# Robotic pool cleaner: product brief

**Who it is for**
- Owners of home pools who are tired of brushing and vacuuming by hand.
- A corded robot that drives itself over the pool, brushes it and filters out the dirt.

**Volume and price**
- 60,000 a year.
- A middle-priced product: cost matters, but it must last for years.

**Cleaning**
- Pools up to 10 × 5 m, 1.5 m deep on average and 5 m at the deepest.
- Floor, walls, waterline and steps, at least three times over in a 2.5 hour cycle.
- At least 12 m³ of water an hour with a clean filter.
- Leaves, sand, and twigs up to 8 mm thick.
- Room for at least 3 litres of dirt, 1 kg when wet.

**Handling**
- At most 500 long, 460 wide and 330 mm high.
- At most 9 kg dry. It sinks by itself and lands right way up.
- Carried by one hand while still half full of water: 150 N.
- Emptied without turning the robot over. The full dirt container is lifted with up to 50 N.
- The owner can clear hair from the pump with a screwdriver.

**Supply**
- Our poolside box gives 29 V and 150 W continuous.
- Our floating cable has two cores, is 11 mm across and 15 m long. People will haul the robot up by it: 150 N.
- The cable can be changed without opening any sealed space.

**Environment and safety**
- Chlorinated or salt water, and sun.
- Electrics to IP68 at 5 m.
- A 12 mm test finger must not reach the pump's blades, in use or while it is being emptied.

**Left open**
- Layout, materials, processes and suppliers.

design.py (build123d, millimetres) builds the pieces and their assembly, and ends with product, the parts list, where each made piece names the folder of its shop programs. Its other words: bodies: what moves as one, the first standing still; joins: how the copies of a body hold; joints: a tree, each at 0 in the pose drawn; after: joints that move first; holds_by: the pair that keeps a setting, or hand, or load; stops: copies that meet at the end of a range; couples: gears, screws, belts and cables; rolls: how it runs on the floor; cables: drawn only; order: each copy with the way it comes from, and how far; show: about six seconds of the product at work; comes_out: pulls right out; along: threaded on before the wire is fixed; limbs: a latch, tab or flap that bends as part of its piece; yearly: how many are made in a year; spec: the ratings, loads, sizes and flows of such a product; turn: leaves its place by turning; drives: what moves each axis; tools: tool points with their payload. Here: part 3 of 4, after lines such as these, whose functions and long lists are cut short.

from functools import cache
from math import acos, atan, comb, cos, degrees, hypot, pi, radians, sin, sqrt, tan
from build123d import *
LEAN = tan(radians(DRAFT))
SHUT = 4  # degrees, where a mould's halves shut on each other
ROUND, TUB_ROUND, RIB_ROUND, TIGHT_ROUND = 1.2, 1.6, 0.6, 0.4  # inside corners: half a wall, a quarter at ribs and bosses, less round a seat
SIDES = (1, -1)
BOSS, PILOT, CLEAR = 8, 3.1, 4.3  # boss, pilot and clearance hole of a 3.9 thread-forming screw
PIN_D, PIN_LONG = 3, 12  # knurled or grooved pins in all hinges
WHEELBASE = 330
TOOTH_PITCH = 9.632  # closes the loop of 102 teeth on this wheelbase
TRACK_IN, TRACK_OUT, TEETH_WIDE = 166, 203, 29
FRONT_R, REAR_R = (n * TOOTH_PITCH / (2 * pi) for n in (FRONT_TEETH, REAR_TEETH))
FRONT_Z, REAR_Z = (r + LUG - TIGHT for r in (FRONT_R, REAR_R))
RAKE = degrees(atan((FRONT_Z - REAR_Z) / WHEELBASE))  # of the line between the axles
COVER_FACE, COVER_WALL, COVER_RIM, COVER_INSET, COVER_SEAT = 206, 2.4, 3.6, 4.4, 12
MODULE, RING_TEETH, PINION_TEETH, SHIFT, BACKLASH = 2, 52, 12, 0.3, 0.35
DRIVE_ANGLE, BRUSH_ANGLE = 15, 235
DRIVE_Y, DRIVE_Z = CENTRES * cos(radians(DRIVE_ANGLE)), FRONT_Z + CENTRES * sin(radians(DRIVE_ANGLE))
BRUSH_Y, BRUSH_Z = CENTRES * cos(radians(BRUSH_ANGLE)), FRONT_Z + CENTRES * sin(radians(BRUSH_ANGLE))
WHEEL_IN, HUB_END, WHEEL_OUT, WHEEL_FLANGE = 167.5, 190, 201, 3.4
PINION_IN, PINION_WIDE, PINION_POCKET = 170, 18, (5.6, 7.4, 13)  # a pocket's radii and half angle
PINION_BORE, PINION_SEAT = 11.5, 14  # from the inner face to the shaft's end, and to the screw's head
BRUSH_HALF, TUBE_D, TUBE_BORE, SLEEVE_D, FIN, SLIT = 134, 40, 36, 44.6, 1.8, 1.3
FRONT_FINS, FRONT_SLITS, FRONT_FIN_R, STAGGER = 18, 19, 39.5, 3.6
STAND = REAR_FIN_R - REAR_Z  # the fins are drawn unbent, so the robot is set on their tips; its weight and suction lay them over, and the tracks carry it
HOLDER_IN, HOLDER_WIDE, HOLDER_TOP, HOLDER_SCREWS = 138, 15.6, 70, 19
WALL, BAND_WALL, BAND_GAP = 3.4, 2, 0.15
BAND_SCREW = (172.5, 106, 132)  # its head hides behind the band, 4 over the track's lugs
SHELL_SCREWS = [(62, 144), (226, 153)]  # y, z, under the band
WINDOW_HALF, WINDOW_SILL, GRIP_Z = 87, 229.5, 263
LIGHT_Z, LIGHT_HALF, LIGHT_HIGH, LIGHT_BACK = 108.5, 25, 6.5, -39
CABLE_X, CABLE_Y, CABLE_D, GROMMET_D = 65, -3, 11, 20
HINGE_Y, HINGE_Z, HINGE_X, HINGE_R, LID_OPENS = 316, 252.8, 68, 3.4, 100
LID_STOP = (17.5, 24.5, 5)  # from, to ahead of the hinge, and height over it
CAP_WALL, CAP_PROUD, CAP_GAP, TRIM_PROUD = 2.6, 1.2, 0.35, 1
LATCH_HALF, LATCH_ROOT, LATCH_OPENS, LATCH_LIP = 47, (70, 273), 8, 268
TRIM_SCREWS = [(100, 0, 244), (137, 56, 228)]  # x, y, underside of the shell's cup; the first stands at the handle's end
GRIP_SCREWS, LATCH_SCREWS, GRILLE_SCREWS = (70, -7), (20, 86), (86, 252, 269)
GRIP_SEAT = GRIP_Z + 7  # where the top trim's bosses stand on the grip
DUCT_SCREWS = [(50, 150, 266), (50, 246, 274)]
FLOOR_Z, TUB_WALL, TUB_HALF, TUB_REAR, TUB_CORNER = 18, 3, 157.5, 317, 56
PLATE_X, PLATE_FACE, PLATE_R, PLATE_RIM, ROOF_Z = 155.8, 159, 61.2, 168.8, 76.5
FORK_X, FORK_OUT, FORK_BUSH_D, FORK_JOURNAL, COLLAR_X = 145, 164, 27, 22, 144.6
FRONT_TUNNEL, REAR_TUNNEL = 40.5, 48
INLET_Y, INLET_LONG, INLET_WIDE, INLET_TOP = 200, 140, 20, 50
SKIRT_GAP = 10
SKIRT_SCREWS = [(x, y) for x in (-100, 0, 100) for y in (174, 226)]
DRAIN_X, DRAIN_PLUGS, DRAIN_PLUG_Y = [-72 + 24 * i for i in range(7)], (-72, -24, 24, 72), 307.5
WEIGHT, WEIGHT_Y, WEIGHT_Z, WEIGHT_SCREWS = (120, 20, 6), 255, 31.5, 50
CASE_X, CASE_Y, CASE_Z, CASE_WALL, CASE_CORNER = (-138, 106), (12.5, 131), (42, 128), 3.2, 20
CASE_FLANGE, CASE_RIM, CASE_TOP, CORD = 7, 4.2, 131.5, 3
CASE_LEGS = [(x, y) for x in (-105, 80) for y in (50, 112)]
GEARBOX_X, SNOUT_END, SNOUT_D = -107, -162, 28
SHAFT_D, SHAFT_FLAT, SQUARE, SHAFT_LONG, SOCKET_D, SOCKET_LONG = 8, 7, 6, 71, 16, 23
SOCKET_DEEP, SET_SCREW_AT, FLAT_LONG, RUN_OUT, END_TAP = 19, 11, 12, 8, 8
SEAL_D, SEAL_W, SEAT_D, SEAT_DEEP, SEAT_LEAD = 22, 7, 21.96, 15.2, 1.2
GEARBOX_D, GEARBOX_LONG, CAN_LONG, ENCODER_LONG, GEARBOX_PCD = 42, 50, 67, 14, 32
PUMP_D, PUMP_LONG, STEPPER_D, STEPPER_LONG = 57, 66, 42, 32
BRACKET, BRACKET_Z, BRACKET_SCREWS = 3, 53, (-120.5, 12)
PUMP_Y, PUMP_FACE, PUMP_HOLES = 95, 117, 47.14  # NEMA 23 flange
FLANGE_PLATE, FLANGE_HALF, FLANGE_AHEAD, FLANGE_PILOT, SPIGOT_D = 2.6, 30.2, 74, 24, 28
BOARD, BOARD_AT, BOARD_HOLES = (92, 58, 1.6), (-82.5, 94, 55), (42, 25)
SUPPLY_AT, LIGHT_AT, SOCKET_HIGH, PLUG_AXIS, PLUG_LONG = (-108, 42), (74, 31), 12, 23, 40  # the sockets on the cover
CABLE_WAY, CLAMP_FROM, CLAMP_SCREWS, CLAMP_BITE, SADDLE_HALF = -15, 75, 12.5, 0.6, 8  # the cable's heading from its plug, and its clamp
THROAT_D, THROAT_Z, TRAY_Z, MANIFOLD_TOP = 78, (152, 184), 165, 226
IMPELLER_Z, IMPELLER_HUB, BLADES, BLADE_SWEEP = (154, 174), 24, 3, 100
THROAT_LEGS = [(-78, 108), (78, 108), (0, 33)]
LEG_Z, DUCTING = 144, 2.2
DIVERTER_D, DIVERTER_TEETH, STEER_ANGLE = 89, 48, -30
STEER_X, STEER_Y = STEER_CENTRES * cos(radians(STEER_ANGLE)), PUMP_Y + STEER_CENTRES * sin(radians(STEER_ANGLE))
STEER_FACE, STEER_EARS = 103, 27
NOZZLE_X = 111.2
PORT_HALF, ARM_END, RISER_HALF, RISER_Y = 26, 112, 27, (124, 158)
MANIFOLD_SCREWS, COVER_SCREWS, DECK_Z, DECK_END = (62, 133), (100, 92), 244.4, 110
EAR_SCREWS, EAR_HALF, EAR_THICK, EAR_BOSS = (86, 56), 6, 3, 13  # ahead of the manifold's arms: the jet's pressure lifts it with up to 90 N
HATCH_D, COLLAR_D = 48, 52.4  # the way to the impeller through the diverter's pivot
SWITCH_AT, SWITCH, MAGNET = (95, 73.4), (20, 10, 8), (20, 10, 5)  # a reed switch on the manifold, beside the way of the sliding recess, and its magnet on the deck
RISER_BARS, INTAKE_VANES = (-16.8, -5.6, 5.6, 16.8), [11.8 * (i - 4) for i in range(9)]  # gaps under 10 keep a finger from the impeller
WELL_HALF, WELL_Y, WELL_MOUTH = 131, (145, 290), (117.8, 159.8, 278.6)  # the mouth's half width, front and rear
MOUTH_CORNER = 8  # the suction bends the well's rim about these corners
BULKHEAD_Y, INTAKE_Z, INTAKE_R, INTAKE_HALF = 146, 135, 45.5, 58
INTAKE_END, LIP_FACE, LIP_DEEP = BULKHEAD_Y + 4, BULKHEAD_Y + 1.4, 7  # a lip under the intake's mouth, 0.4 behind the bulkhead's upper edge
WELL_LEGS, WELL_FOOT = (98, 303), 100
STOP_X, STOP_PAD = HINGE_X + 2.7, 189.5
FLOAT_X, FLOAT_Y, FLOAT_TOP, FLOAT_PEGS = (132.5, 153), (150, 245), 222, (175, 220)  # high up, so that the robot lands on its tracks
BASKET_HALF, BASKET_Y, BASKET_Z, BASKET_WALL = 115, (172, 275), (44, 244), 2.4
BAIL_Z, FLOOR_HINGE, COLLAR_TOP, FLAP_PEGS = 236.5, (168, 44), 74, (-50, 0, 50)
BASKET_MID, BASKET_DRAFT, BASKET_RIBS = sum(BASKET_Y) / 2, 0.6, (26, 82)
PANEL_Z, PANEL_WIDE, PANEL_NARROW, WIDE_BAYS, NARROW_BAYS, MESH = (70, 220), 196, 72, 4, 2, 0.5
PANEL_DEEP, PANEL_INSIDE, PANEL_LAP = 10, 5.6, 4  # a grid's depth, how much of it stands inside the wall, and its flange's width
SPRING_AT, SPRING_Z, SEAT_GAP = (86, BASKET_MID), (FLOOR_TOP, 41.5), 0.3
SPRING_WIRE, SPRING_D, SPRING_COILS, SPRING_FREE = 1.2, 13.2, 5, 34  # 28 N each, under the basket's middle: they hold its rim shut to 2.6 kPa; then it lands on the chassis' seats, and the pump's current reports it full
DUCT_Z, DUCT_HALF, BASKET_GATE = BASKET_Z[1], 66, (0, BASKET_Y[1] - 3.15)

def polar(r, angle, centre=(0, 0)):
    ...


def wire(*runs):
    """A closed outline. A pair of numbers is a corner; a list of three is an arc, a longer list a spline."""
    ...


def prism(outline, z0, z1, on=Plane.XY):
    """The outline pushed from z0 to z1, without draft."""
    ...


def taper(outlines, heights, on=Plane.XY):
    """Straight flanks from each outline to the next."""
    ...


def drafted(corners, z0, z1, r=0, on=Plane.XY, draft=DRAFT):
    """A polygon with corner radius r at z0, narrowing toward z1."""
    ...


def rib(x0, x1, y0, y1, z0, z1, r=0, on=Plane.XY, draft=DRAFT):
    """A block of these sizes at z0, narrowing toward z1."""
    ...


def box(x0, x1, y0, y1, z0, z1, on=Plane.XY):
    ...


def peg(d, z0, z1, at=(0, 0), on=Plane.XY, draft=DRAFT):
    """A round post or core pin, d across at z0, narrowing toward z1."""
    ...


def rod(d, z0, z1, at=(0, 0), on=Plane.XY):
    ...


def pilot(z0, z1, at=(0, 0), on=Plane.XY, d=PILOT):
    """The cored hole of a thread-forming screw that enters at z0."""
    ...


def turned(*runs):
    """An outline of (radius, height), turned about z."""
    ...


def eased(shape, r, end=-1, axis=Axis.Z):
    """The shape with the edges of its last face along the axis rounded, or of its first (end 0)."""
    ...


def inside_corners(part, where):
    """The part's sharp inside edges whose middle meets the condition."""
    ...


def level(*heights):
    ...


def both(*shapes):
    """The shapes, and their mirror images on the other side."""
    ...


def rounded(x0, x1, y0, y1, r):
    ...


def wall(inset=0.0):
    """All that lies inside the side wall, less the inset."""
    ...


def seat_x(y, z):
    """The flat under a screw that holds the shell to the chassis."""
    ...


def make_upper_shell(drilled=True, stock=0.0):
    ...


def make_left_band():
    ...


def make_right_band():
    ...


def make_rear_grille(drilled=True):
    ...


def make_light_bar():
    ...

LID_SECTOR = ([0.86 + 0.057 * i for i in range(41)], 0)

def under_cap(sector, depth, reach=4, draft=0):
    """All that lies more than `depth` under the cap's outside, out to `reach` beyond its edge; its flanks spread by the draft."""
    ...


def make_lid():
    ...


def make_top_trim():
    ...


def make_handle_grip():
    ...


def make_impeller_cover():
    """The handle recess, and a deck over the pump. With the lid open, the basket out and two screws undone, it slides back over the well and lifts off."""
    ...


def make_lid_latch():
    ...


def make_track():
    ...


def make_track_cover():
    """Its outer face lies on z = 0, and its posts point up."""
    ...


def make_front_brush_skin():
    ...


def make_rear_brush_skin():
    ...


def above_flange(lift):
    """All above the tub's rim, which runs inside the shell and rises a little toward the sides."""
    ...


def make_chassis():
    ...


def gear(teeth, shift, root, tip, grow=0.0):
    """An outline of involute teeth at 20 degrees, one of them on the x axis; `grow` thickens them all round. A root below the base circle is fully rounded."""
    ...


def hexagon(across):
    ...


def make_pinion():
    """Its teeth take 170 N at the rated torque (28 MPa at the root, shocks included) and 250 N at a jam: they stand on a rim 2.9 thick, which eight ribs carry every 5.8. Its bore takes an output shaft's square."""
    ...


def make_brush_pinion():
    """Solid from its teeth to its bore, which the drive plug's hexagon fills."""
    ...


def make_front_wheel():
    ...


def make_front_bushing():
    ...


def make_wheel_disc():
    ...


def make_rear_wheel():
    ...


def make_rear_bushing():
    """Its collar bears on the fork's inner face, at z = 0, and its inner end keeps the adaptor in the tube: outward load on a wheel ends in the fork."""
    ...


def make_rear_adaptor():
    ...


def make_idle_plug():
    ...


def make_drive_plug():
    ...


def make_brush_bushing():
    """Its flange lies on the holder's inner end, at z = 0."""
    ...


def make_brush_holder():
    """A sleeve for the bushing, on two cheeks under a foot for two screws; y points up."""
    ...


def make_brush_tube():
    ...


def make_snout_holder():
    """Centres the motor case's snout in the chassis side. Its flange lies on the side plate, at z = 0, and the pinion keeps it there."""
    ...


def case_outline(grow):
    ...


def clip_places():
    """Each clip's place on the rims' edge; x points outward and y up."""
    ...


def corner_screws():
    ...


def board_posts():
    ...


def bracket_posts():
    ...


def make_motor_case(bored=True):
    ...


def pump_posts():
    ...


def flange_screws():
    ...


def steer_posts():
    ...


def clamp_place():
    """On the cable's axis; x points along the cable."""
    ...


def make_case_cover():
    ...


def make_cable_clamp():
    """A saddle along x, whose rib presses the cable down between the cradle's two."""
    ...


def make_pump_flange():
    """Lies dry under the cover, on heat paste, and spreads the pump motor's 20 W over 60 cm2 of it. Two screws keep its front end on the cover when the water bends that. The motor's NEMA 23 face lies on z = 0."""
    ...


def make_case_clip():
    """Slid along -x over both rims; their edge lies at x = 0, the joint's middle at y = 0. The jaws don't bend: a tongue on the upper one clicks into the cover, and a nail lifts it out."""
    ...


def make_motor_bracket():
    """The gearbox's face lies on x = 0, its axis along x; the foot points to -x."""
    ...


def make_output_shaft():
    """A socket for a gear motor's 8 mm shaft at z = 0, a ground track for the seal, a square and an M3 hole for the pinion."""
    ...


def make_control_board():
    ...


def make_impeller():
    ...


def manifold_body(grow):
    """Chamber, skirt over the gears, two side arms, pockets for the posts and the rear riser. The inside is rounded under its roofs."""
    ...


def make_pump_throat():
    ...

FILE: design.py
def diverter_mouth():
    return drafted([(-18.5, 27.5), (18.5, 27.5), (36.5, 50), (-36.5, 50)], MANIFOLD_TOP - TRAY_Z, THROAT_Z[1] - TRAY_Z + 1, draft=SHUT)


def make_diverter():
    """A hood that turns on the throat, with a hollow pivot in the manifold's roof. Its mouth points along +y."""
    top = MANIFOLD_TOP - DUCTING - TRAY_Z - 0.8
    teeth = lambda z: gear(DIVERTER_TEETH, -SHIFT, 44.8, 49.2, -z * LEAN - BACKLASH / 4)
    with BuildPart() as hood:
        add([peg(DIVERTER_D, 0, top), rod(COLLAR_D, top - 1, top + 2.2)])
        fillet(inside_corners(hood.part, level(top)), RIB_ROUND)
        add(taper([teeth(0), teeth(8)], [0, 8]).moved(Rot(0, 0, STEER_ANGLE + 180 / DIVERTER_TEETH)))
        add(taper([wire([polar(r - g, a) for a in (71.25, 150, 228.75)], (0, 0)) for r, g in ((49.05, 0), (49.05, 8 * LEAN))], [0, 8]))  # without teeth here: the stepper finds its zero against this stop
        groove = lambda g: wire([polar(46.9 - g, a) for a in (74, 150, 226)], [polar(44.5 + g, a) for a in (226, 150, 74)])
        add([eased(peg(DIVERTER_D - 4.8, -1, top - DUCTING), ROUND), peg(HATCH_D, top - DUCTING, top + 3), diverter_mouth(), eased(taper([groove(0), groove(0.1)], [0, 5.8]), 0.9)], mode=Mode.SUBTRACT)
        add(peg(DIVERTER_D - 2.8, 0, 2, draft=45), mode=Mode.SUBTRACT)  # a lead-in, which clears the throat's root
    return hood.part


def make_diverter_cap():
    """A soft bung with a bead and a finger rib; pulled out, it bares the impeller for cleaning. Its flange lies on z = 0."""
    r, roof = HATCH_D / 2, DUCTING + 2.2
    with BuildPart() as bung:
        add(turned((0, -roof - 3), (r - 1.2, -roof - 3), (r + 0.6, -roof - 0.8), (r + 0.6, -roof - 0.1), (r, -roof - 0.1), (r, 0), (r + 2, 0), (r + 2, 1.5), (r - 2.2, 1.5), (r - 2.4, -roof - 1), (0, -roof - 1)))
        add(rib(-r + 1.5, r - 1.5, -1.2, 1.2, -roof - 2, 1.5))
    return bung.part


def nozzle_slot():
    return rib(ARM_END - 2, ARM_END + 6, PUMP_Y - PORT_HALF + 1.8, PUMP_Y + PORT_HALF - 1.8, TRAY_Z - 1, MANIFOLD_TOP - DUCTING - 0.2)


def riser_grid():
    """The gaps of the finger guard over the riser."""
    xs, mid = (-RISER_HALF - 1.3, *RISER_BARS, RISER_HALF + 1.3), sum(RISER_Y) / 2 + 1
    return [box(a + 1.3, b - 1.3, y0, y1, MANIFOLD_TOP - DUCTING - 1, MANIFOLD_TOP + 1) for a, b in zip(xs, xs[1:]) for y0, y1 in ((RISER_Y[0], mid - 1), (mid + 1, RISER_Y[1]))]


def manifold_ear():
    """At the foot of an arm's front wall, for a screw into the throat's tray."""
    (x, y), root, spread = EAR_SCREWS, PUMP_Y - PORT_HALF + EAR_HALF, 2 * EAR_HALF + 3
    return drafted([(x - EAR_HALF, y - EAR_HALF), (x + EAR_HALF, y - EAR_HALF), (x + spread, root), (x - spread, root)], TRAY_Z, TRAY_Z + EAR_THICK, 4)


def make_manifold():
    roof, mid = MANIFOLD_TOP - DUCTING, sum(RISER_Y) / 2 + 1
    with BuildPart() as manifold:
        add([manifold_body(DUCTING), *both(peg(BOSS + 0.2, MANIFOLD_TOP - 1, DECK_Z, COVER_SCREWS), manifold_ear())])
        fillet(inside_corners(manifold.part, lambda p: True), ROUND)
        add(manifold_body(0), mode=Mode.SUBTRACT)
        add([*both(nozzle_slot(), rod(CLEAR, roof - 1, 230, MANIFOLD_SCREWS), rod(CLEAR, TRAY_Z - 1, TRAY_Z + EAR_THICK + 1, EAR_SCREWS), pilot(DECK_Z, MANIFOLD_TOP, COVER_SCREWS, d=PILOT + 0.1)), rod(COLLAR_D + 0.4, roof - 1, 230, (0, PUMP_Y)), *riser_grid()], mode=Mode.SUBTRACT)
        add(rib(-RISER_HALF - 1, RISER_HALF + 1, mid - 1, mid + 1, roof + 0.1, roof - 5))  # stiffens the guard
        add(both(*(rib(ARM_END - 5.8, ARM_END - 3.4, PUMP_Y + s * (PORT_HALF - 3), PUMP_Y + s * (PORT_HALF + 0.5), roof + 1, roof - 14) for s in SIDES)))  # keep the nozzles in
    return manifold.part


def beyond_nozzle(low, top):
    """A nozzle's mouth follows the shell's lean."""
    return prism(wire((low - 1, 50), (top + 1, 39), (top + 1, 60), (low - 1, 60)), -40, 40, Plane.YZ)


def make_side_nozzle():
    """Its flange stands on the throat's tray inside the manifold's arm; z points outward and y up."""
    low, top, half = THROAT_Z[1] - TRAY_Z + 2, MANIFOLD_TOP - DUCTING - TRAY_Z - 0.5, PORT_HALF - 2.8
    with BuildPart() as nozzle:
        add([box(1.1 - PORT_HALF, PORT_HALF - 1.1, 0, top + 0.2, -2.1, 0), rib(-half, half, low, top, 0, 54, 6)])
        chamfer(nozzle.edges().filter_by(Axis.Z).group_by(Axis.Y)[-1], 0.8)  # clears the manifold's rounded corners
        add(rib(1.9 - half, half - 1.9, low + 1.9, top - 1.9, -3, 55, 4.1), mode=Mode.SUBTRACT)
        add(beyond_nozzle(low, top), mode=Mode.SUBTRACT)
    return nozzle.part


def spout_room():
    return rib(-RISER_HALF, RISER_HALF, *RISER_Y, MANIFOLD_TOP - 1, DUCT_Z + 3, 2.2)


def hinge_knuckle():
    """A quadrant on the trough's side, with a lug that meets the well's stop when the lid is open."""
    hub, (near, far, high), part = (HINGE_Y, HINGE_Z), LID_STOP, DUCT_Z + DUCTING / 2
    reach = hypot(far, high)
    quadrant = wire([polar(HINGE_R, a, hub) for a in (0, 60, 120)], (HINGE_Y - 5.5, HINGE_Z + 2), (280, 270), (280, DUCT_Z), (HINGE_Y - 23.4, DUCT_Z), [polar(reach, a, hub) for a in (202, 240, 277.3)])
    flanks = rib(HINGE_X - 2.15, HINGE_X + 2.15, 270, 330, part, 275) + rib(HINGE_X - 2.15, HINGE_X + 2.15, 270, 330, part, 220)
    lug = wire(*(polar(hypot(a, b), 180 - degrees(atan(b / a)) + LID_OPENS, hub) for a, b in ((far, high), (near, high), (near, 0.2), (far, 1.2))))
    return (prism(quadrant, HINGE_X - 3, HINGE_X + 3, Plane.YZ) & flanks) + prism(lug, HINGE_X, HINGE_X + 8.4, Plane.YZ)


def make_rear_duct():
    """A trough under the lid that takes the jet to the rear grille and carries the hinges; its floor shuts both the basket and the well."""
    floor, front, (half, fore, aft) = DUCT_Z + DUCTING, RISER_Y[0] - 8, WELL_MOUTH
    with BuildPart() as duct:
        add(rib(-DUCT_HALF - 2.6, DUCT_HALF + 2.6, front - 2.6, HINGE_Y + 0.4, DUCT_Z, 296, 4.1))
        add(eased(rib(-DUCT_HALF - 0.5, DUCT_HALF + 0.5, front - 0.5, HINGE_Y - 1.2, 297, floor, 2), ROUND, 0), mode=Mode.SUBTRACT)
        add(under_cap(LID_SECTOR, CAP_WALL + 0.5, 60), mode=Mode.INTERSECT)
        add(wall(WALL + 0.5), mode=Mode.INTERSECT)
        add(both(box(HINGE_X - 6.6, 80, HINGE_Y - 4.4, 330, 240, 270)), mode=Mode.SUBTRACT)  # room for the hinges' cheeks
        add(prism(rounded(-half - 1.5, half + 1.5, fore - 3, aft + 3, 5), DUCT_Z, floor))
        add(rib(-RISER_HALF - 2.4, RISER_HALF + 2.4, RISER_Y[0] - 2.4, RISER_Y[1] + 2.4, DUCT_Z + 1, MANIFOLD_TOP, 4.6))
        add(both(*(peg(13.6, DUCT_Z + 1, z, (x, y)) for x, y, z in DUCT_SCREWS)))
        fillet(inside_corners(duct.part, lambda p: level(DUCT_Z, floor)(p) and p.Y < aft), ROUND)
        add(both(hinge_knuckle()))
        add(rod(5, DUCT_Z - 1, DUCT_Z + 0.4, BASKET_GATE), mode=Mode.SUBTRACT)  # clears the gate's scar on the basket's rim
        add([spout_room(), *both(*(eased(peg(9.4, DUCT_Z - 1, z - DUCTING, (x, y)), RIB_ROUND) for x, y, z in DUCT_SCREWS), *(rod(CLEAR, z - 3, z + 1, (x, y)) for x, y, z in DUCT_SCREWS))], mode=Mode.SUBTRACT)
        add(both(rod(PIN_D + 0.25, HINGE_X - 3, HINGE_X + 3, (HINGE_Y, HINGE_Z), Plane.YZ)), mode=Mode.SUBTRACT)
    return duct.part


# Suction chamber


def well_body(inset):
    return rib(inset - WELL_HALF, WELL_HALF - inset, WELL_Y[0] + inset, WELL_Y[1] - inset, 140, DUCT_Z - 0.1 - inset, 16 - inset)


def intake(inset, end, top):
    """The channel from the well to the pump's throat; the throat's tray is its roof. Its mouth leans into the well."""
    def outline(z):
        g, mouth = inset + (top - z) * LEAN, end + (z - INTAKE_Z) * tan(radians(SHUT))
        half = INTAKE_HALF + DUCTING - g
        return wire([polar(INTAKE_R - g, a, (0, PUMP_Y)) for a in (180, 270, 360)], (half, 128), (half, mouth), (-half, mouth), (-half, 128))
    return taper([outline(INTAKE_Z + inset), outline(top)], [INTAKE_Z + inset, top])


def bulkhead_lip():
    """Backs the bulkhead's upper edge against the pump's suction. Its lower end is a lead-in."""
    root, tip = INTAKE_Z + 1, INTAKE_Z - LIP_DEEP
    section = wire((LIP_FACE, root), (LIP_FACE + 0.1, tip + 3), (INTAKE_END - 1.2, tip), (INTAKE_END - 0.2, tip), (INTAKE_END, INTAKE_Z))
    return prism(section, -WELL_HALF, WELL_HALF, Plane.YZ) & rib(-INTAKE_HALF, INTAKE_HALF, *WELL_Y, root + 1, tip - 1)


def riser_bay(grow, front, top):
    """The recess in the well's front in which the jet's riser stands."""
    half = INTAKE_HALF + 1 + grow
    bay = rib(-half, half, front, RISER_Y[1] + 5.4 + grow, top, TRAY_Z - 2.7 + grow / 10)
    return bay.fillet(ROUND + grow, bay.faces().sort_by(Axis.Y)[-1].edges() - bay.edges().filter_by(Axis.X))


def lid_stop():
    """A hooked post behind the well, on a level pad."""
    (near, _, high), x = LID_STOP, STOP_X
    end, under = HINGE_Y - near, HINGE_Z + high
    post = rib(x + 6, x + 10.2, WELL_Y[1] - 6, end + 1, 175, under + 3.5, draft=0.6).fuse(rib(x - 0.5, x + 8, WELL_Y[1] - 2, end + 0.8, 175, STOP_PAD)) & above_flange(1)
    return post.fuse(rib(x, x + 8, WELL_Y[1] - 4.6, WELL_Y[1] - 1.3, DUCT_Z - 1, under + 3.5), box(x + 0.25, x + 8, WELL_Y[1] - 3, end, under, under + 3.5))


def make_basket_well():
    """Lies on the tub's rim and shuts it, so that the pump draws only through the inlet and the basket."""
    (half, fore, aft), top, roof = WELL_MOUTH, DUCT_Z - 0.1, TRAY_Z - 2.6
    plan = prism(rounded(-TUB_HALF - 3, TUB_HALF + 3, 60, TUB_REAR + 3, TUB_CORNER + 3), 100, 220) & box(-200, 200, BULKHEAD_Y - 2.5, 400, 100, 220)
    with BuildPart() as well:
        add([plan - above_flange(DUCTING + 0.05), well_body(0), *both(*(peg(5.6, 150, FLOAT_TOP - 20, (sum(FLOAT_X) / 2, y)) for y in FLOAT_PEGS))])
        add(above_flange(0.05), mode=Mode.INTERSECT)
        fillet(inside_corners(well.part, lambda p: abs(p.X) < WELL_HALF), ROUND)
        add(both(lid_stop()))
        add([eased(well_body(DUCTING), ROUND), prism(rounded(-half, half, fore, aft, MOUTH_CORNER), top - 4, top + 0.01)], mode=Mode.SUBTRACT)
        add([riser_bay(DUCTING, WELL_Y[0] + 1.5, top), intake(0, INTAKE_END, roof), bulkhead_lip()])
        add([riser_bay(0, 130, top + 0.5), eased(intake(DUCTING, INTAKE_END + 2, roof + 0.1), ROUND, 0), rod(SPIGOT_D + 0.4, 130, 140, (0, PUMP_Y))], mode=Mode.SUBTRACT)
        fillet(inside_corners(well.part, lambda p: level(INTAKE_Z)(p) and abs(p.Y - LIP_FACE) < 0.1), TIGHT_ROUND)  # the lip's root
        add([rib(x - 1.3, x + 1.3, WELL_Y[0] - 6.5, WELL_Y[0] + 2.5, INTAKE_Z + 1, roof) for x in INTAKE_VANES])  # finger guard
        add(both(peg(14.8, 195, WELL_FOOT, WELL_LEGS) - above_flange(1)))
        fillet(inside_corners(well.part, lambda p: hypot(abs(p.X) - WELL_LEGS[0], p.Y - WELL_LEGS[1]) < 8), ROUND)
        add(both(eased(peg(10.5, 195, WELL_FOOT + 2.5, WELL_LEGS), TIGHT_ROUND, 0), rod(CLEAR, WELL_FOOT - 1, WELL_FOOT + 3, WELL_LEGS), rib(STOP_X + 1.7, STOP_X + 7.8, WELL_Y[1] - 0.5, WELL_Y[1] + 7, 175, STOP_PAD - DUCTING)), mode=Mode.SUBTRACT)
    return well.part


# Filter basket


def panel_places(wide):
    """The middle of each window, on the inner face of the wall; z points outward and y up."""
    z, lean = sum(PANEL_Z) / 2, tan(radians(BASKET_DRAFT))
    inset = BASKET_WALL + (z - BASKET_Z[0]) * lean
    if wide:
        return [Plane((0, y - s * inset, z), x_dir=(-s, 0, 0), z_dir=(0, s, lean)).location for y, s in zip(BASKET_Y, (-1, 1))]
    return [Plane((s * (BASKET_HALF - inset), BASKET_MID, z), x_dir=(0, s, 0), z_dir=(s, 0, lean)).location for s in SIDES]


def basket_body(inset, top=BASKET_Z[1]):
    return rib(inset - BASKET_HALF, BASKET_HALF - inset, BASKET_Y[0] + inset, BASKET_Y[1] - inset, BASKET_Z[0], top, 7 - inset, draft=BASKET_DRAFT)


def basket_windows():
    half = (PANEL_Z[1] - PANEL_Z[0]) / 2
    windows = [box(-w / 2, w / 2, -half, half, -1, 4).moved(place) for w in (PANEL_WIDE, PANEL_NARROW) for place in panel_places(w == PANEL_WIDE)]
    return [*windows, box(-9, 9, BASKET_Y[1] - 4, BASKET_Y[1] + 1, 58, 64), *both(rod(PIN_D + 0.25, BASKET_HALF - 6, BASKET_HALF + 1, (BASKET_MID, BAIL_Z), Plane.YZ))]


def make_basket_frame():
    shelf, inner, z = BAIL_Z - 6.6, BASKET_HALF - BASKET_WALL - 2, FLOOR_HINGE[1]
    with BuildPart() as frame:
        add(basket_body(0))
        add(basket_body(BASKET_WALL, shelf), mode=Mode.SUBTRACT)
        add(rib(-inner - 0.2, inner + 0.2, BASKET_Y[0] + 4.2, BASKET_Y[1] - 4.2, BASKET_Z[1] + 0.1, shelf - 1, 2.8), mode=Mode.SUBTRACT)
        add(both(rib(inner - 4, inner + 1, BASKET_MID - 7.3, BASKET_MID - 4.55, shelf, BASKET_Z[1] - 0.5), box(inner - 5, inner + 1, BASKET_MID + 30, BASKET_MID + 40, shelf, BAIL_Z - 4.5)))  # stops of the handle
        add(both(prism(wire([polar(3.8, a, FLOOR_HINGE) for a in (150, 270, 360)], (BASKET_Y[0] + 1.6, z), (BASKET_Y[0] + 1.6, z + 11)), BASKET_HALF - 10, BASKET_HALF - 7, Plane.YZ)))
        add([*basket_windows(), *both(rod(PIN_D + 0.25, BASKET_HALF - 11, BASKET_HALF, FLOOR_HINGE, Plane.YZ))], mode=Mode.SUBTRACT)
    return frame.part


def make_basket_handle():
    """A bail that lies folded toward +y; its pivot is the x axis."""
    half, reach = BASKET_HALF - BASKET_WALL - 2.4, 45
    with BuildPart() as bail:
        for top in (4.5, -4.5):
            add(drafted([(-half, 0), (3.2 - half, 0), (3.2 - half, reach - 8), (8 - half, reach - 3.4), (half - 8, reach - 3.4), (half - 3.2, reach - 8), (half - 3.2, 0), (half, 0), (half, reach - 6), (half - 6, reach), (6 - half, reach), (-half, reach - 6)], 0, top))
        add(box(2 - half, half - 2, reach - 15, reach - 5.5, -1.2, 1.2) + box(6 - half, half - 6, reach - 6, reach - 1, -1.2, 1.2))  # finger rib
        add(both(rod(8.8, half - 9.2, half, on=Plane.YZ)))
        add(both(rod(PIN_D - 0.1, half - 14, half + 1, on=Plane.YZ)), mode=Mode.SUBTRACT)
    return bail.part


def collar_room():
    return rib(-INLET_LONG / 2 - 3.2, INLET_LONG / 2 + 3.2, INLET_Y - INLET_WIDE / 2 - 3.2, INLET_Y + INLET_WIDE / 2 + 3.2, SPRING_Z[1] - 1, COLLAR_TOP + 1, 5.9)


def floor_latch_taper():
    """The floor's latch arm narrows with the core's steel that reaches its barb."""
    return rib(-8, 8, BASKET_Y[1] - 2.5, BASKET_Y[1] + 6, SPRING_Z[1], 70, draft=SHUT)


def floor_latch_window():
    return floor_latch_taper() & box(-9, 9, BASKET_Y[1] - 3, BASKET_Y[1] + 0.28, SPRING_Z[1], 58)


def make_basket_floor():
    low, top, rear = SPRING_Z[1], BASKET_Z[0], BASKET_Y[1]
    y, z = FLOOR_HINGE
    x, wide, pegs = INLET_LONG / 2 + 5.2, INLET_WIDE / 2 + 5.2, INLET_Y + INLET_WIDE / 2 + 12
    with BuildPart() as floor:
        add([prism(rounded(-BASKET_HALF - 1.6, BASKET_HALF + 1.6, BASKET_Y[0] + 0.2, rear, 7), low, top), box(-11, 11, rear - 3, rear + 2.5, low, top)])
        add([rib(-x, x, INLET_Y - wide, INLET_Y + wide, top - 1, COLLAR_TOP, 7.9), *(peg(4.4, top - 1, COLLAR_TOP, (a, pegs)) for a in FLAP_PEGS)])
        button = turned((0, 0), (1.3, 0), (1.3, 2.05), (1.53, 2.05), (1.53, 2.6), (0.9, 4), (0, 4))
        add([button.moved(Pos(a, pegs, COLLAR_TOP)) for a in FLAP_PEGS])  # the inlet flap is buttoned over these
        add(both(peg(SPRING_D - 3.4, low + 1, low - 3, SPRING_AT, draft=15)))  # they find the springs
        knuckle = wire((y - 7, z), [polar(3.8, a, FLOOR_HINGE) for a in (200, 270, 320)], (y + 6, low), (y + 6, top), (y + 3.7, top), [polar(3.7, a, FLOOR_HINGE) for a in (0, 40, 75)], (y, z + 3.9), (y - 7, z + 3.9))
        add(both(prism(knuckle, BASKET_HALF - 19, BASKET_HALF - 10.3, Plane.YZ)))  # their tails stop the floor when it hangs open
        barbed = wire((rear + 0.3, low), (rear + 2.5, low), (rear + 2.2, 66.5), (rear + 0.6, 66.5), (rear + 0.4, 62), (rear - 1.2, 58.8), (rear - 1.2, 58), (rear + 0.1, 58))
        add(prism(barbed, -9, 9, Plane.YZ) & floor_latch_taper())
        add([collar_room(), floor_latch_window() & box(-9, 9, 0, 400, low, top + 0.01), *both(rod(PIN_D - 0.1, BASKET_HALF - 24, BASKET_HALF, FLOOR_HINGE, Plane.YZ))], mode=Mode.SUBTRACT)
    return floor.part


def panel_barbs(wide, bays):
    """In the middle of the outer bays, above and below."""
    return [(a * wide * (bays - 1) / (2 * bays), s) for a in SIDES for s in SIDES]


def filter_panel(wide, bays):
    """A deep grid behind its mesh, which lies on z = 0. It goes in from inside the basket, so the flow presses its flange on the wall; the barbs outside only keep it there."""
    x, y, seat, catch = wide / 2 - 0.15, (PANEL_Z[1] - PANEL_Z[0]) / 2 - 0.15, PANEL_INSIDE, PANEL_INSIDE + BASKET_WALL + 0.05
    bay = (2 * x - 6 + 2.4) / bays
    with BuildPart() as panel:
        add([rib(-x, x, -y, y, seat - 1, end) for end in (0, PANEL_DEEP)])
        add(prism(rounded(-x - PANEL_LAP, x + PANEL_LAP, -y - PANEL_LAP, y + PANEL_LAP, 3), seat - 2, seat))
        add([rib(2.85 - x + i * bay, 0.75 - x + (i + 1) * bay, s * 1.05, s * (y - 2.85), PANEL_DEEP + 1, -1) for i in range(bays) for s in SIDES], mode=Mode.SUBTRACT)
        add([box(a - 6, a + 6, s * y, s * (y + 1.6), 0, seat + 1) for a, s in panel_barbs(wide, bays)], mode=Mode.SUBTRACT)
        add([prism(wire(*((s * (y + d), z) for d, z in ((-1, catch), (0.6, catch), (0.6, catch + 0.4), (-0.3, PANEL_DEEP), (-1, PANEL_DEEP)))), a - 5, a + 5, Plane.YZ) for a, s in panel_barbs(wide, bays)])
    return panel.part


def make_wide_panel():
    return filter_panel(PANEL_WIDE, WIDE_BAYS)


def make_narrow_panel():
    return filter_panel(PANEL_NARROW, NARROW_BAYS)


def filter_mesh(wide):
    with BuildPart() as mesh:
        with BuildSketch():
            RectangleRounded(wide - 1, PANEL_Z[1] - PANEL_Z[0] - 1, 1)
        extrude(amount=-MESH)
    return mesh.part


def make_wide_mesh():
    return filter_mesh(PANEL_WIDE)


def make_narrow_mesh():
    return filter_mesh(PANEL_NARROW)


def make_inlet_flap():
    """Lies on the basket's collar, and bends up along a thin strip when the pump draws."""
    pegs = INLET_WIDE / 2 + 12
    with BuildPart() as flap:
        with BuildSketch():
            with Locations((0, 5.5)):
                RectangleRounded(INLET_LONG + 12, INLET_WIDE + 23, 6)
            with Locations([(x, pegs) for x in FLAP_PEGS]):
                Circle(1.15, mode=Mode.SUBTRACT)  # stretched over the buttons
        extrude(amount=2)
        add(box(-90, 90, pegs - 7, pegs - 4, 0.9, 3), mode=Mode.SUBTRACT)
    return flap.part


def make_basket_spring():
    with BuildPart() as spring:
        Cylinder(SPRING_D / 2, SPRING_Z[1] - SPRING_Z[0], align=(Align.CENTER, Align.CENTER, Align.MIN))
        Hole(SPRING_D / 2 - SPRING_WIRE)
    return spring.part


# Soft parts and trim


def make_suction_skirt():
    """A plate under the inlet, with short slit strips all round. Its top lies on z = 0."""
    half, wide, deep = 112, 34, FLOOR_Z - SKIRT_GAP
    with BuildPart() as skirt:
        add(box(-half, half, -wide, wide, -2, 0))
        add([rib(x - 13.4, x + 13.4, s * (wide - 1.8), s * wide, -1, -deep) for x in range(-98, 99, 28) for s in SIDES])
        add([rib(s * (half - 1.8), s * half, y - 14.5, y + 14.5, -1, -deep) for y in (-15.5, 15.5) for s in SIDES])
        add([prism(rounded(-INLET_LONG / 2 - 2, INLET_LONG / 2 + 2, -INLET_WIDE / 2 - 2, INLET_WIDE / 2 + 2, 4), -3, 1), *(rod(CLEAR, -3, 1, (x, y - INLET_Y)) for x, y in SKIRT_SCREWS)], mode=Mode.SUBTRACT)
    return skirt.part


def make_drain_flap():
    """Lies on the outside of the drain grille, curved about the rear axle, which is the x axis."""
    y = DRAIN_PLUG_Y - WHEELBASE
    root, head = sqrt((REAR_TUNNEL - 1) ** 2 - y * y), sqrt((REAR_TUNNEL + TUB_WALL) ** 2 - (y + 2.6) ** 2) + 0.1
    with BuildPart() as flap:
        add(prism(wire([polar(REAR_TUNNEL - 0.1, a) for a in (110, 140, 170)], [polar(REAR_TUNNEL - 1.7, a) for a in (170, 140, 110)]), -86, 86, Plane.YZ))
        add([turned((0, root), (1.9, root), (1.9, head), (2.6, head), (1.2, head + 3), (0, head + 3)).moved(Pos(x, y)) for x in DRAIN_PLUGS])
    return flap.part


def make_cable_grommet():
    """Slit, so that it opens round the cable."""
    r, hole = CABLE_D / 2, GROMMET_D / 2
    with BuildPart() as grommet:
        add(turned((r, -0.2), (hole - 2.2, -0.2), (hole - 2.1, -4.5), (hole - 0.4, -4.5), (hole + 0.7, -2.2), (hole, -2.2), (hole, 0), (hole + 3, 0), (hole + 2.5, 1.5), (r, 2.4)))
        add(box(-0.6, 0.6, 0, GROMMET_D, -5, 3), mode=Mode.SUBTRACT)
    return grommet.part


def make_float():
    """Pushed onto two pegs beside the well; its underside follows the tub's rim."""
    half = (FLOAT_X[1] - FLOAT_X[0]) / 2
    with BuildPart() as block:
        add(rib(-half, half, *FLOAT_Y, FLOAT_TOP, 140, 3, draft=0.6) & above_flange(DUCTING + 0.15 + 2.4 * FLOAT_X[1] / 200))
        add([peg(4.8, 145, FLOAT_TOP - 18, (0, y), draft=0.6) for y in FLOAT_PEGS], mode=Mode.SUBTRACT)
    return block.part


def make_trim_weight():
    with BuildPart() as bar:
        Box(*WEIGHT, align=(Align.CENTER, Align.CENTER, Align.MIN))
        with GridLocations(2 * WEIGHT_SCREWS, 0, 2, 1):
            Hole(4.5 / 2)
    return bar.part

# Bought parts


def make_screw(d, long, head, high, point=0.0):
    """A pan head screw with a cross recess; a thread-forming one has a point."""
    tip = [(0, -long), (d * 0.1, -long), (d / 2, point - long)] if point else [(0, -long), (d * 0.38, -long), (d / 2, 0.12 * d - long)]
    with BuildPart() as screw:
        add(turned(*tip, (d / 2, 0), (head / 2, 0), (head / 2, 0.5 * high), (head / 3, high), (0, high)))
        add([box(-w, w, -t, t, 0.35 * high, high) for w, t in ((0.27 * head, 0.06 * head), (0.06 * head, 0.27 * head))], mode=Mode.SUBTRACT)
    return screw.part


def make_set_screw():
    with BuildPart() as screw:
        add(turned((0, -5), (1.55, -5), (2, -4.5), (2, 0), (0, 0)))
        add(prism(wire(*hexagon(2)), -1.95, 0), mode=Mode.SUBTRACT)
    return screw.part


def make_hinge_pin():
    with BuildPart() as pin:
        Cylinder(PIN_D / 2, PIN_LONG, align=(Align.CENTER, Align.CENTER, Align.MIN))
        chamfer(pin.edges().filter_by(GeomType.CIRCLE), 0.3)
    return pin.part


def make_grooved_pin():
    """ISO 8746, with its head on z = 0."""
    with BuildPart() as pin:
        add(turned((0, -PIN_LONG), (1.1, -PIN_LONG), (PIN_D / 2, 0.9 - PIN_LONG), (PIN_D / 2, 0), [(2.6, 0), (1.6, 1.3), (0, 1.8)]))
    return pin.part


def make_bearing_ring(bore, outside):
    with BuildPart() as ring:
        Cylinder(outside / 2, 7, align=(Align.CENTER, Align.CENTER, Align.MIN))
        Hole(bore / 2)
    return ring.part


def make_shaft_seal():
    """Twin-lip seal 8 x 22 x 7, with 0.2 of rubber to press in its seat and grease between its lips. Its open side, with the spring, faces the water at +z."""
    r, h = SHAFT_D / 2, (SEAL_D - SHAFT_D) / 2
    section = [(0.93, 0), (1.015, 0.1), (1.015, 0.9), (0.93, 1), (0.76, 1), (0.72, 0.95), (0.72, 0.28), (0.3, 0.28), (0.25, 0.42), (0.4, 0.6), (0.36, 0.88), (0.23, 0.95), (-0.03, 0.78), (-0.03, 0.64), (0.16, 0.3), (-0.02, 0.14), (-0.02, 0.04), (0.22, 0)]
    with BuildPart() as seal:
        add(turned(*((r + a * h, b * SEAL_W) for a, b in section)))
    return seal.part


def make_case_o_ring():
    path = case_outline(1.45)
    with BuildPart() as ring:
        add(Solid.sweep(Face(Wire.make_circle(CORD / 2, Plane(path @ 0, z_dir=path % 0))), path))
    return ring.part


def make_socket(d, spanner):
    """A sealed panel socket with its sealing ring, on z = 0; a key stands in its mouth."""
    r = d / 2
    with BuildPart() as socket:
        add(turned((0, -9), (r - 0.7, -9), (r, -8.3), (r, 0), (spanner / 2, 0), (spanner / 2, 1), (r, 1), (r, SOCKET_HIGH - 0.7), (r - 0.7, SOCKET_HIGH), (0, SOCKET_HIGH)))
        add(prism(wire(*hexagon(spanner)), 1, 4))
        add(rod(d - 4, 5, SOCKET_HIGH) - box(r - 3.2, r, -0.8, 0.8, 5, SOCKET_HIGH), mode=Mode.SUBTRACT)
    return socket.part


def make_plug(d, cable, angled):
    """Moulded onto its cable, with a captive nut; drawn where it sits on its socket. The angled one's cable leaves along x."""
    r, nut = d / 2, SOCKET_HIGH + 3
    with BuildPart() as plug:
        add(turned((r, 4.6), (r + 2.6, 4.6), (r + 2.6, nut - 1), (r + 1.6, nut), (0, nut), (0, 5.4), (r - 2.1, 5.4), (r - 2.1, SOCKET_HIGH), (r, SOCKET_HIGH)))
        add(box(r - 3.3, r - 2, -0.9, 0.9, 5, SOCKET_HIGH), mode=Mode.SUBTRACT)
        add([rod(d - 1, nut, PLUG_AXIS + cable / 2 + 3), peg(cable + 4.4, 0, PLUG_LONG, (0, PLUG_AXIS), Plane.YZ, 1.8)] if angled else peg(d - 1, nut, PLUG_LONG, draft=5))
    return plug.part


def make_locknut(d, spanner, thick):
    with BuildPart() as nut:
        add(prism(wire(*hexagon(spanner)), -thick, 0))
        Hole(d / 2)
    return nut.part


def make_drive_gearbox():
    with BuildPart() as gearbox:
        add([rod(GEARBOX_D, -GEARBOX_LONG, 0), rod(25, 0, 2.5)])
        with PolarLocations(GEARBOX_PCD / 2, 4, 45):
            Cylinder(2, 16, mode=Mode.SUBTRACT)
        Cylinder(SHAFT_D / 2 + 0.1, 16, mode=Mode.SUBTRACT)
    return gearbox.part


def make_drive_motor():
    end = -GEARBOX_LONG - CAN_LONG
    with BuildPart() as motor:
        add(rod(GEARBOX_D - 0.2, end, -GEARBOX_LONG))
        fillet(motor.edges().group_by(Axis.Z)[0], 1.2)
        add([rod(37.6, end - ENCODER_LONG, end), box(-7.5, 7.5, -11, -6, end - ENCODER_LONG - 4.5, end - ENCODER_LONG)])  # encoder and its six-way plug
    return motor.part


def make_motor_shaft(long, flat, tapped=0):
    with BuildPart() as shaft:
        add(rod(SHAFT_D, -8, long))
        chamfer(shaft.edges().group_by(Axis.Z)[-1], 0.4)
        face = SHAFT_FLAT - SHAFT_D / 2
        add(prism(wire((face, long), (face, long - flat), (face + 2, long - flat - 7), (face + 2, long)), -5, 5, Plane.XZ), mode=Mode.SUBTRACT)  # with a ramp for a seal's lips
        if tapped:
            add(rod(3, long - tapped, long), mode=Mode.SUBTRACT)
    return shaft.part


def make_pump_motor():
    with BuildPart() as motor:
        with BuildSketch():
            RectangleRounded(PUMP_D, PUMP_D, 4)
            with GridLocations(PUMP_HOLES, PUMP_HOLES, 2, 2):
                Circle(2.25, mode=Mode.SUBTRACT)
        extrude(amount=-5)
        add([rod(PUMP_D - 0.6, -PUMP_LONG, -5), rod(38.1, 0, 1.6), box(-PUMP_D / 2 - 3, -20, -8, 8, -34, -24)])
        Cylinder(SHAFT_D / 2 + 0.1, 16, mode=Mode.SUBTRACT)
    return motor.part


def make_steering_motor():
    with BuildPart() as motor:
        with BuildSketch():
            SlotOverall(2 * STEER_EARS + 9, 10, rotation=90)
            with GridLocations(0, 2 * STEER_EARS, 1, 2):
                Circle(CLEAR / 2, mode=Mode.SUBTRACT)
        extrude(amount=-1.2)
        add([rod(STEPPER_D, -STEPPER_LONG, 0), rod(14, 0, 2), box(15, STEPPER_D / 2 + 4, -8, 8, -STEPPER_LONG, -STEPPER_LONG + 14)])
        Cylinder(SHAFT_D / 2 + 0.1, 16, mode=Mode.SUBTRACT)
    return motor.part


def make_cover_switch():
    with BuildPart() as switch:
        Box(*SWITCH, align=(Align.CENTER, Align.CENTER, Align.MIN))
    return switch.part


def make_cover_magnet():
    with BuildPart() as magnet:
        Box(*MAGNET, align=(Align.CENTER, Align.CENTER, Align.MIN))
    return magnet.part


def make_led_strip():
    with BuildPart() as strip:
        add(box(-LIGHT_HALF, LIGHT_HALF, 0, 5, -4, 4))
    return strip.part


# Assembly


def facing(x, y, z, way=(0, 0, 1), x_dir=None):
    """The place at x, y, z whose own z points that way."""
    return Plane((x, y, z), x_dir=x_dir, z_dir=way).location


def outward(x, y, z, turn=0):
    """The place on a cross axis whose own z points away from the middle, turned from +y toward +z."""
    return facing(x, y, z, (1 if x > 0 else -1, 0, 0), (0, *polar(1, turn)))


DOWN = (0, 0, -1)
WHEEL_TURN = 270
DRIVE_TURN, BRUSH_TURN = (a + (WHEEL_TURN - a) * RING_TEETH / PINION_TEETH for a in (DRIVE_ANGLE, BRUSH_ANGLE))
REAR_TURN = degrees((35 * TOOTH_PITCH - WHEELBASE) / REAR_R) - 90
STEER_TURN = STEER_ANGLE + 180
PINION_SCREW_X, TRACK_MID, SHAFT_GAP = PINION_IN + PINION_SEAT, (TRACK_IN + TRACK_OUT) / 2, 3.5
STEER_SHAFT_Z = STEER_FACE + SHAFT_GAP
STEER_PINION_Z = STEER_SHAFT_Z + SHAFT_LONG - PINION_BORE

if __name__ == "__main__":
    gearbox, drive_shaft = (outward(x, DRIVE_Y, DRIVE_Z, turn) for x, turn in ((GEARBOX_X, 0), (GEARBOX_X - SHAFT_GAP, DRIVE_TURN)))
    steer_shaft, supply = Pos(STEER_X, STEER_Y, STEER_SHAFT_Z) * Rot(0, 0, STEER_TURN), Pos(*SUPPLY_AT, CASE_TOP) * Rot(0, 0, CABLE_WAY)
    in_wall = Pos(0, 0, -PANEL_INSIDE)
    front_brush, rear_brush = facing(0, BRUSH_Y, BRUSH_Z, (1, 0, 0), (0, *polar(1, BRUSH_TURN))), facing(0, WHEELBASE, REAR_Z, (1, 0, 0), (0, *polar(1, REAR_TURN)))
    track, track_cover, front_wheel, rear_wheel = make_track(), make_track_cover(), make_front_wheel(), make_rear_wheel()
    front_bushing, wheel_disc, rear_bushing, rear_adaptor = make_front_bushing(), make_wheel_disc(), make_rear_bushing(), make_rear_adaptor()
    pinion, brush_tube, brush_holder, brush_bushing = make_pinion(), make_brush_tube(), make_brush_holder(), make_brush_bushing()
    output_shaft, set_screw, shaft_seal, case_clip, side_nozzle = make_output_shaft(), make_set_screw(), make_shaft_seal(), make_case_clip(), make_side_nozzle()
    wide_panel, narrow_panel, wide_mesh, narrow_mesh = make_wide_panel(), make_narrow_panel(), make_wide_mesh(), make_narrow_mesh()
    spring, foam_float, pin, grooved_pin = make_basket_spring(), make_float(), make_hinge_pin(), make_grooved_pin()
    mid_screw, long_screw = (make_screw(3.9, long, 7.4, 3.24, 3.12) for long in (13, 16))
    short_screw, small_screw = make_screw(3.5, 9.5, 6.6, 2.9, 2.8), make_screw(2.9, 9.5, 5.5, 2.41, 2.32)
    m3_screw, m4_screw = make_screw(3, 8, 5.6, 2.4), make_screw(4, 8, 8, 3.1)

    assembly = Compound(children=[
        Pos() * make_chassis(),  # Chassis-1
        Pos(0, WHEELBASE, REAR_Z) * make_drain_flap(),  # Drain flap-1
        Pos(0, INLET_Y, FLOOR_Z) * make_suction_skirt(),  # Suction skirt-1
        *[facing(x, y, FLOOR_Z - 2, DOWN) * short_screw for x, y in SKIRT_SCREWS],  # Skirt screw
        *[Pos(s * SPRING_AT[0], SPRING_AT[1], SPRING_Z[0]) * spring for s in SIDES],  # Basket spring
        Pos(0, WEIGHT_Y, WEIGHT_Z) * make_trim_weight(),  # Trim weight-1
        *[Pos(s * WEIGHT_SCREWS, WEIGHT_Y, WEIGHT_Z + WEIGHT[2]) * long_screw for s in SIDES],  # Weight screw

        Pos() * make_motor_case(),  # Motor case-1
        *[facing(x, y, FLOOR_Z, DOWN) * mid_screw for x, y in CASE_LEGS],  # Case screw
        outward(SNOUT_END + SEAT_DEEP, DRIVE_Y, DRIVE_Z) * make_bearing_ring(13.1, SEAL_D),  # Bearing outer ring-1
        outward(SNOUT_END + SEAT_DEEP, DRIVE_Y, DRIVE_Z) * make_bearing_ring(SHAFT_D, 12.5),  # Bearing inner ring-1
        outward(SNOUT_END + SEAT_DEEP - SEAL_W, DRIVE_Y, DRIVE_Z) * shaft_seal,  # Drive seal-1
        outward(-PLATE_FACE, DRIVE_Y, DRIVE_Z) * make_snout_holder(),  # Snout holder-1
        Pos(*BOARD_AT) * make_control_board(),  # Control board-1
        *[Pos(x, y, BOARD_AT[2] + BOARD[2]) * small_screw for x, y in board_posts()],  # Board screw
        Pos(GEARBOX_X, DRIVE_Y, DRIVE_Z) * make_motor_bracket(),  # Motor bracket-1
        *[Pos(x, y, BRACKET_Z + 2) * short_screw for x, y in bracket_posts()],  # Bracket screw
        gearbox * make_drive_gearbox(),  # Drive gearbox-1
        gearbox * make_drive_motor(),  # Drive motor-1
        outward(GEARBOX_X, DRIVE_Y, DRIVE_Z, DRIVE_TURN) * make_motor_shaft(22, 16),  # Drive motor shaft-1
        *[gearbox * Pos(*polar(GEARBOX_PCD / 2, 45 + 90 * i), BRACKET) * m4_screw for i in range(4)],  # Gearbox screw
        *[place * output_shaft for place in (drive_shaft, steer_shaft)],  # Output shaft
        *[place * facing(SOCKET_D / 2, 0, SET_SCREW_AT, (1, 0, 0)) * set_screw for place in (drive_shaft, steer_shaft)],  # Set screw
        outward(-PINION_IN, DRIVE_Y, DRIVE_Z, DRIVE_TURN) * pinion,  # Pinion-1
        outward(-PINION_SCREW_X, DRIVE_Y, DRIVE_Z) * m3_screw,  # Shaft screw-1
        Pos(0, 0, CASE_Z[1] - 0.85) * make_case_o_ring(),  # Case O-ring-1
        Pos() * make_case_cover(),  # Case cover-1
        *[Pos(x, y, CASE_TOP) * mid_screw for x, y in corner_screws()],  # Corner screw
        *[place.location * case_clip for place in clip_places()],  # Case clip
        *[Pos(x, y, CASE_TOP) * shaft_seal for x, y in ((0, PUMP_Y), (STEER_X, STEER_Y))],  # Cover seal
        supply * make_socket(20, 25),  # Supply socket-1
        Pos(*SUPPLY_AT, CASE_Z[1]) * make_locknut(20, 26, 6),  # Supply locknut-1
        supply * make_plug(20, CABLE_D, True),  # Supply plug-1
        clamp_place() * make_cable_clamp(),  # Cable clamp-1
        *[clamp_place() * Pos(0, s * CLAMP_SCREWS, 3) * long_screw for s in SIDES],  # Clamp screw
        Pos(*LIGHT_AT, CASE_TOP) * make_socket(12, 15),  # Light socket-1
        Pos(*LIGHT_AT, CASE_Z[1]) * make_locknut(12, 18, 5),  # Light locknut-1
        Pos(*LIGHT_AT, CASE_TOP) * make_plug(12, 4, False),  # Light plug-1
        Pos(0, PUMP_Y, PUMP_FACE) * make_pump_flange(),  # Pump flange-1
        *[facing(x, y, CASE_Z[1] - FLANGE_PLATE, DOWN) * short_screw for x, y in flange_screws()],  # Flange screw
        Pos(0, PUMP_Y, PUMP_FACE) * make_pump_motor(),  # Pump motor-1
        Pos(0, PUMP_Y, PUMP_FACE) * make_motor_shaft(IMPELLER_Z[1] - 2.5 - PUMP_FACE, 19, END_TAP),  # Pump shaft-1
        *[facing(x, y, PUMP_FACE - 5, DOWN) * long_screw for x, y in pump_posts()],  # Pump screw
        Pos(STEER_X, STEER_Y, STEER_FACE) * make_steering_motor(),  # Steering motor-1
        Pos(STEER_X, STEER_Y, STEER_FACE) * Rot(0, 0, STEER_TURN) * make_motor_shaft(20, 14),  # Steering motor shaft-1
        *[facing(x, y, STEER_FACE - 1.2, DOWN) * short_screw for x, y in steer_posts()],  # Steering screw

        Pos() * make_basket_well(),  # Basket well-1
        *[Pos(s * WELL_LEGS[0], WELL_LEGS[1], WELL_FOOT + 2.5) * mid_screw for s in SIDES],  # Well screw
        *[Pos(s * sum(FLOAT_X) / 2, 0, 0) * foam_float for s in SIDES],  # Float
        Pos() * make_pump_throat(),  # Pump throat-1
        *[Pos(x, y, LEG_Z + 2.4) * mid_screw for x, y in THROAT_LEGS],  # Throat screw
        Pos(0, PUMP_Y, IMPELLER_Z[0]) * make_impeller(),  # Impeller-1
        Pos(0, PUMP_Y, IMPELLER_Z[1]) * m3_screw,  # Shaft screw-2
        Pos(STEER_X, STEER_Y, STEER_PINION_Z) * Rot(0, 0, STEER_TURN) * pinion,  # Pinion-2
        Pos(STEER_X, STEER_Y, STEER_PINION_Z + PINION_SEAT) * m3_screw,  # Shaft screw-3
        Pos(0, PUMP_Y, TRAY_Z) * make_diverter(),  # Diverter-1
        *[facing(s * NOZZLE_X, PUMP_Y, TRAY_Z, (s, 0, 0), (0, s, 0)) * side_nozzle for s in SIDES],  # Side nozzle
        Pos() * make_manifold(),  # Manifold-1
        *[Pos(s * x, y, z) * mid_screw for x, y, z in ((*MANIFOLD_SCREWS, MANIFOLD_TOP), (*EAR_SCREWS, TRAY_Z + EAR_THICK)) for s in SIDES],  # Manifold screw
        Pos(0, PUMP_Y, MANIFOLD_TOP - 0.8) * make_diverter_cap(),  # Diverter cap-1
        Pos() * make_impeller_cover(),  # Impeller cover-1
        Pos(*SWITCH_AT, MANIFOLD_TOP) * make_cover_switch(),  # Cover switch-1
        Pos(*SWITCH_AT, DECK_Z + DUCTING) * make_cover_magnet(),  # Cover magnet-1
        *[Pos(s * COVER_SCREWS[0], COVER_SCREWS[1], DECK_Z + DUCTING) * long_screw for s in SIDES],  # Cover screw
        Pos(CABLE_X, CABLE_Y, WINDOW_SILL - 0.8) * make_cable_grommet(),  # Cable grommet-1

        Pos() * make_basket_frame(),  # Basket frame-1
        *[place * in_wall * wide_panel for place in panel_places(True)],  # Wide panel
        *[place * in_wall * wide_mesh for place in panel_places(True)],  # Wide mesh
        *[place * in_wall * narrow_panel for place in panel_places(False)],  # Narrow panel
        *[place * in_wall * narrow_mesh for place in panel_places(False)],  # Narrow mesh
        Pos(0, BASKET_MID, BAIL_Z) * make_basket_handle(),  # Basket handle-1
        *[outward(s * (BASKET_HALF - 1.5), BASKET_MID, BAIL_Z) * grooved_pin for s in SIDES],  # Handle pin
        Pos() * make_basket_floor(),  # Basket floor-1
        *[outward(s * (BASKET_HALF - 7 - PIN_LONG), *FLOOR_HINGE) * pin for s in SIDES],  # Floor pin
        Pos(0, INLET_Y, COLLAR_TOP) * make_inlet_flap(),  # Inlet flap-1

        Pos() * make_upper_shell(),  # Upper shell-1
        *[outward(s * seat_x(y, z), y, z) * short_screw for s in SIDES for y, z in SHELL_SCREWS],  # Shell screw
        Pos() * make_light_bar(),  # Light bar-1
        Pos(0, LIGHT_BACK, LIGHT_Z) * make_led_strip(),  # LED strip-1
        Pos() * make_left_band(),  # Left band-1
        Pos() * make_right_band(),  # Right band-1
        *[facing(s * BAND_SCREW[0], BAND_SCREW[1], BAND_SCREW[2] - 3.2, DOWN) * small_screw for s in SIDES],  # Band screw
        Pos() * make_top_trim(),  # Top trim-1
        *[facing(s * x, y, z, DOWN) * short_screw for s in SIDES for x, y, z in TRIM_SCREWS],  # Trim screw
        Pos() * make_handle_grip(),  # Handle grip-1
        *[facing(s * GRIP_SCREWS[0], GRIP_SCREWS[1], GRIP_SEAT - DUCTING, DOWN) * short_screw for s in SIDES],  # Grip screw
        Pos() * make_lid(),  # Lid-1
        Pos() * make_lid_latch(),  # Lid latch-1
        *[facing(s * LATCH_SCREWS[0], LATCH_SCREWS[1], LATCH_ROOT[1] - 4.2, DOWN) * short_screw for s in SIDES],  # Latch screw
        Pos() * make_rear_grille(),  # Rear grille-1
        *[facing(s * GRILLE_SCREWS[0], GRILLE_SCREWS[1], GRILLE_SCREWS[2] - 2.5, DOWN) * short_screw for s in SIDES],  # Grille screw
        Pos() * make_rear_duct(),  # Rear duct-1
        *[facing(s * x, y, z - DUCTING, DOWN) * short_screw for s in SIDES for x, y, z in DUCT_SCREWS],  # Duct screw
        *[outward(s * (HINGE_X - PIN_LONG / 2), HINGE_Y, HINGE_Z) * pin for s in SIDES],  # Lid pin

        front_brush * brush_tube,  # Brush tube-1
        front_brush * Rot(0, 0, (2 * STAGGER - BRUSH_TURN) % (360 / FRONT_FINS)) * make_front_brush_skin(),  # Front brush skin-1
        outward(BRUSH_HALF, BRUSH_Y, BRUSH_Z, BRUSH_TURN) * make_idle_plug(),  # Idle plug-1
        outward(-BRUSH_HALF, BRUSH_Y, BRUSH_Z, BRUSH_TURN) * make_drive_plug(),  # Drive plug-1
        outward(-PINION_IN, BRUSH_Y, BRUSH_Z, BRUSH_TURN) * make_brush_pinion(),  # Brush pinion-1
        outward(-PINION_SCREW_X, BRUSH_Y, BRUSH_Z) * mid_screw,  # Brush screw-1
        *[outward(s * HOLDER_IN, BRUSH_Y, BRUSH_Z, 90 - 90 * s) * brush_holder for s in SIDES],  # Brush holder
        *[outward(s * HOLDER_IN, BRUSH_Y, BRUSH_Z) * brush_bushing for s in SIDES],  # Brush bushing
        *[facing(s * (HOLDER_IN + HOLDER_WIDE / 2), BRUSH_Y + t * HOLDER_SCREWS, HOLDER_TOP - 3, DOWN) * mid_screw for s in SIDES for t in SIDES],  # Holder screw
        *[outward(s * WHEEL_IN, 0, FRONT_Z) * front_bushing for s in SIDES],  # Front bushing
        *[outward(s * WHEEL_IN, 0, FRONT_Z, WHEEL_TURN) * front_wheel for s in SIDES],  # Front wheel
        *[outward(s * HUB_END, 0, FRONT_Z) * wheel_disc for s in SIDES],  # Wheel disc
        *[outward(s * (HUB_END + 2.5), 0, FRONT_Z) * mid_screw for s in SIDES],  # Front wheel screw
        rear_brush * brush_tube,  # Brush tube-2
        rear_brush * make_rear_brush_skin(),  # Rear brush skin-1
        *[outward(s * BRUSH_HALF, WHEELBASE, REAR_Z, REAR_TURN) * rear_adaptor for s in SIDES],  # Rear adaptor
        *[outward(s * COLLAR_X, WHEELBASE, REAR_Z) * rear_bushing for s in SIDES],  # Rear bushing
        *[outward(s * WHEEL_IN, WHEELBASE, REAR_Z, REAR_TURN) * rear_wheel for s in SIDES],  # Rear wheel
        *[outward(s * (HUB_END + 2.5), WHEELBASE, REAR_Z) * mid_screw for s in SIDES],  # Rear wheel screw
        *[Pos(s * TRACK_MID, 0, 0) * track for s in SIDES],  # Track
        *[facing(s * COVER_FACE, 0, FRONT_Z, (-s, 0, 0), (0, *polar(1, -RAKE))) * track_cover for s in SIDES],  # Track cover
    ])
    assembly.move(Pos(0, 0, STAND))


# Product


def made(name, material, finish, **more):
    return {name: {"folder": name.lower().replace(" ", "_"), "material": material, "finish": finish, **more}}


def bought(size, *names, **more):
    return {name: {"bought": size, **more} for name in names}


def copies(name, *numbers):
    """The first copies of a piece, or those of these numbers."""
    return [f"{name}-{n}" for n in (range(1, numbers[0] + 1) if len(numbers) == 1 else numbers)]


def put(names, way, travel):
    return {"put": [names] if isinstance(names, str) else names, "from": way, "travel": travel}


def from_sides(name, travel, each=1):
    """The left copies from the left, then the right ones from the right."""
    return [put([f"{name}-{each * i + n + 1}" for n in range(each)], [s, 0, 0], travel) for i, s in enumerate(SIDES)]


def thread(male, d, pitch, start, end):
    return {"male": male, "d": d, "pitch": pitch, "from": start, "to": end}


def over_floor(x, y, z):
    return [x, y, z + STAND]


def cable(d, colour, *points):
    """A cable of the frame through these points, each with its heading."""
    return {"d": d, "finish": colour, "through": [["frame", over_floor(*at), list(way)] for at, way in points]}
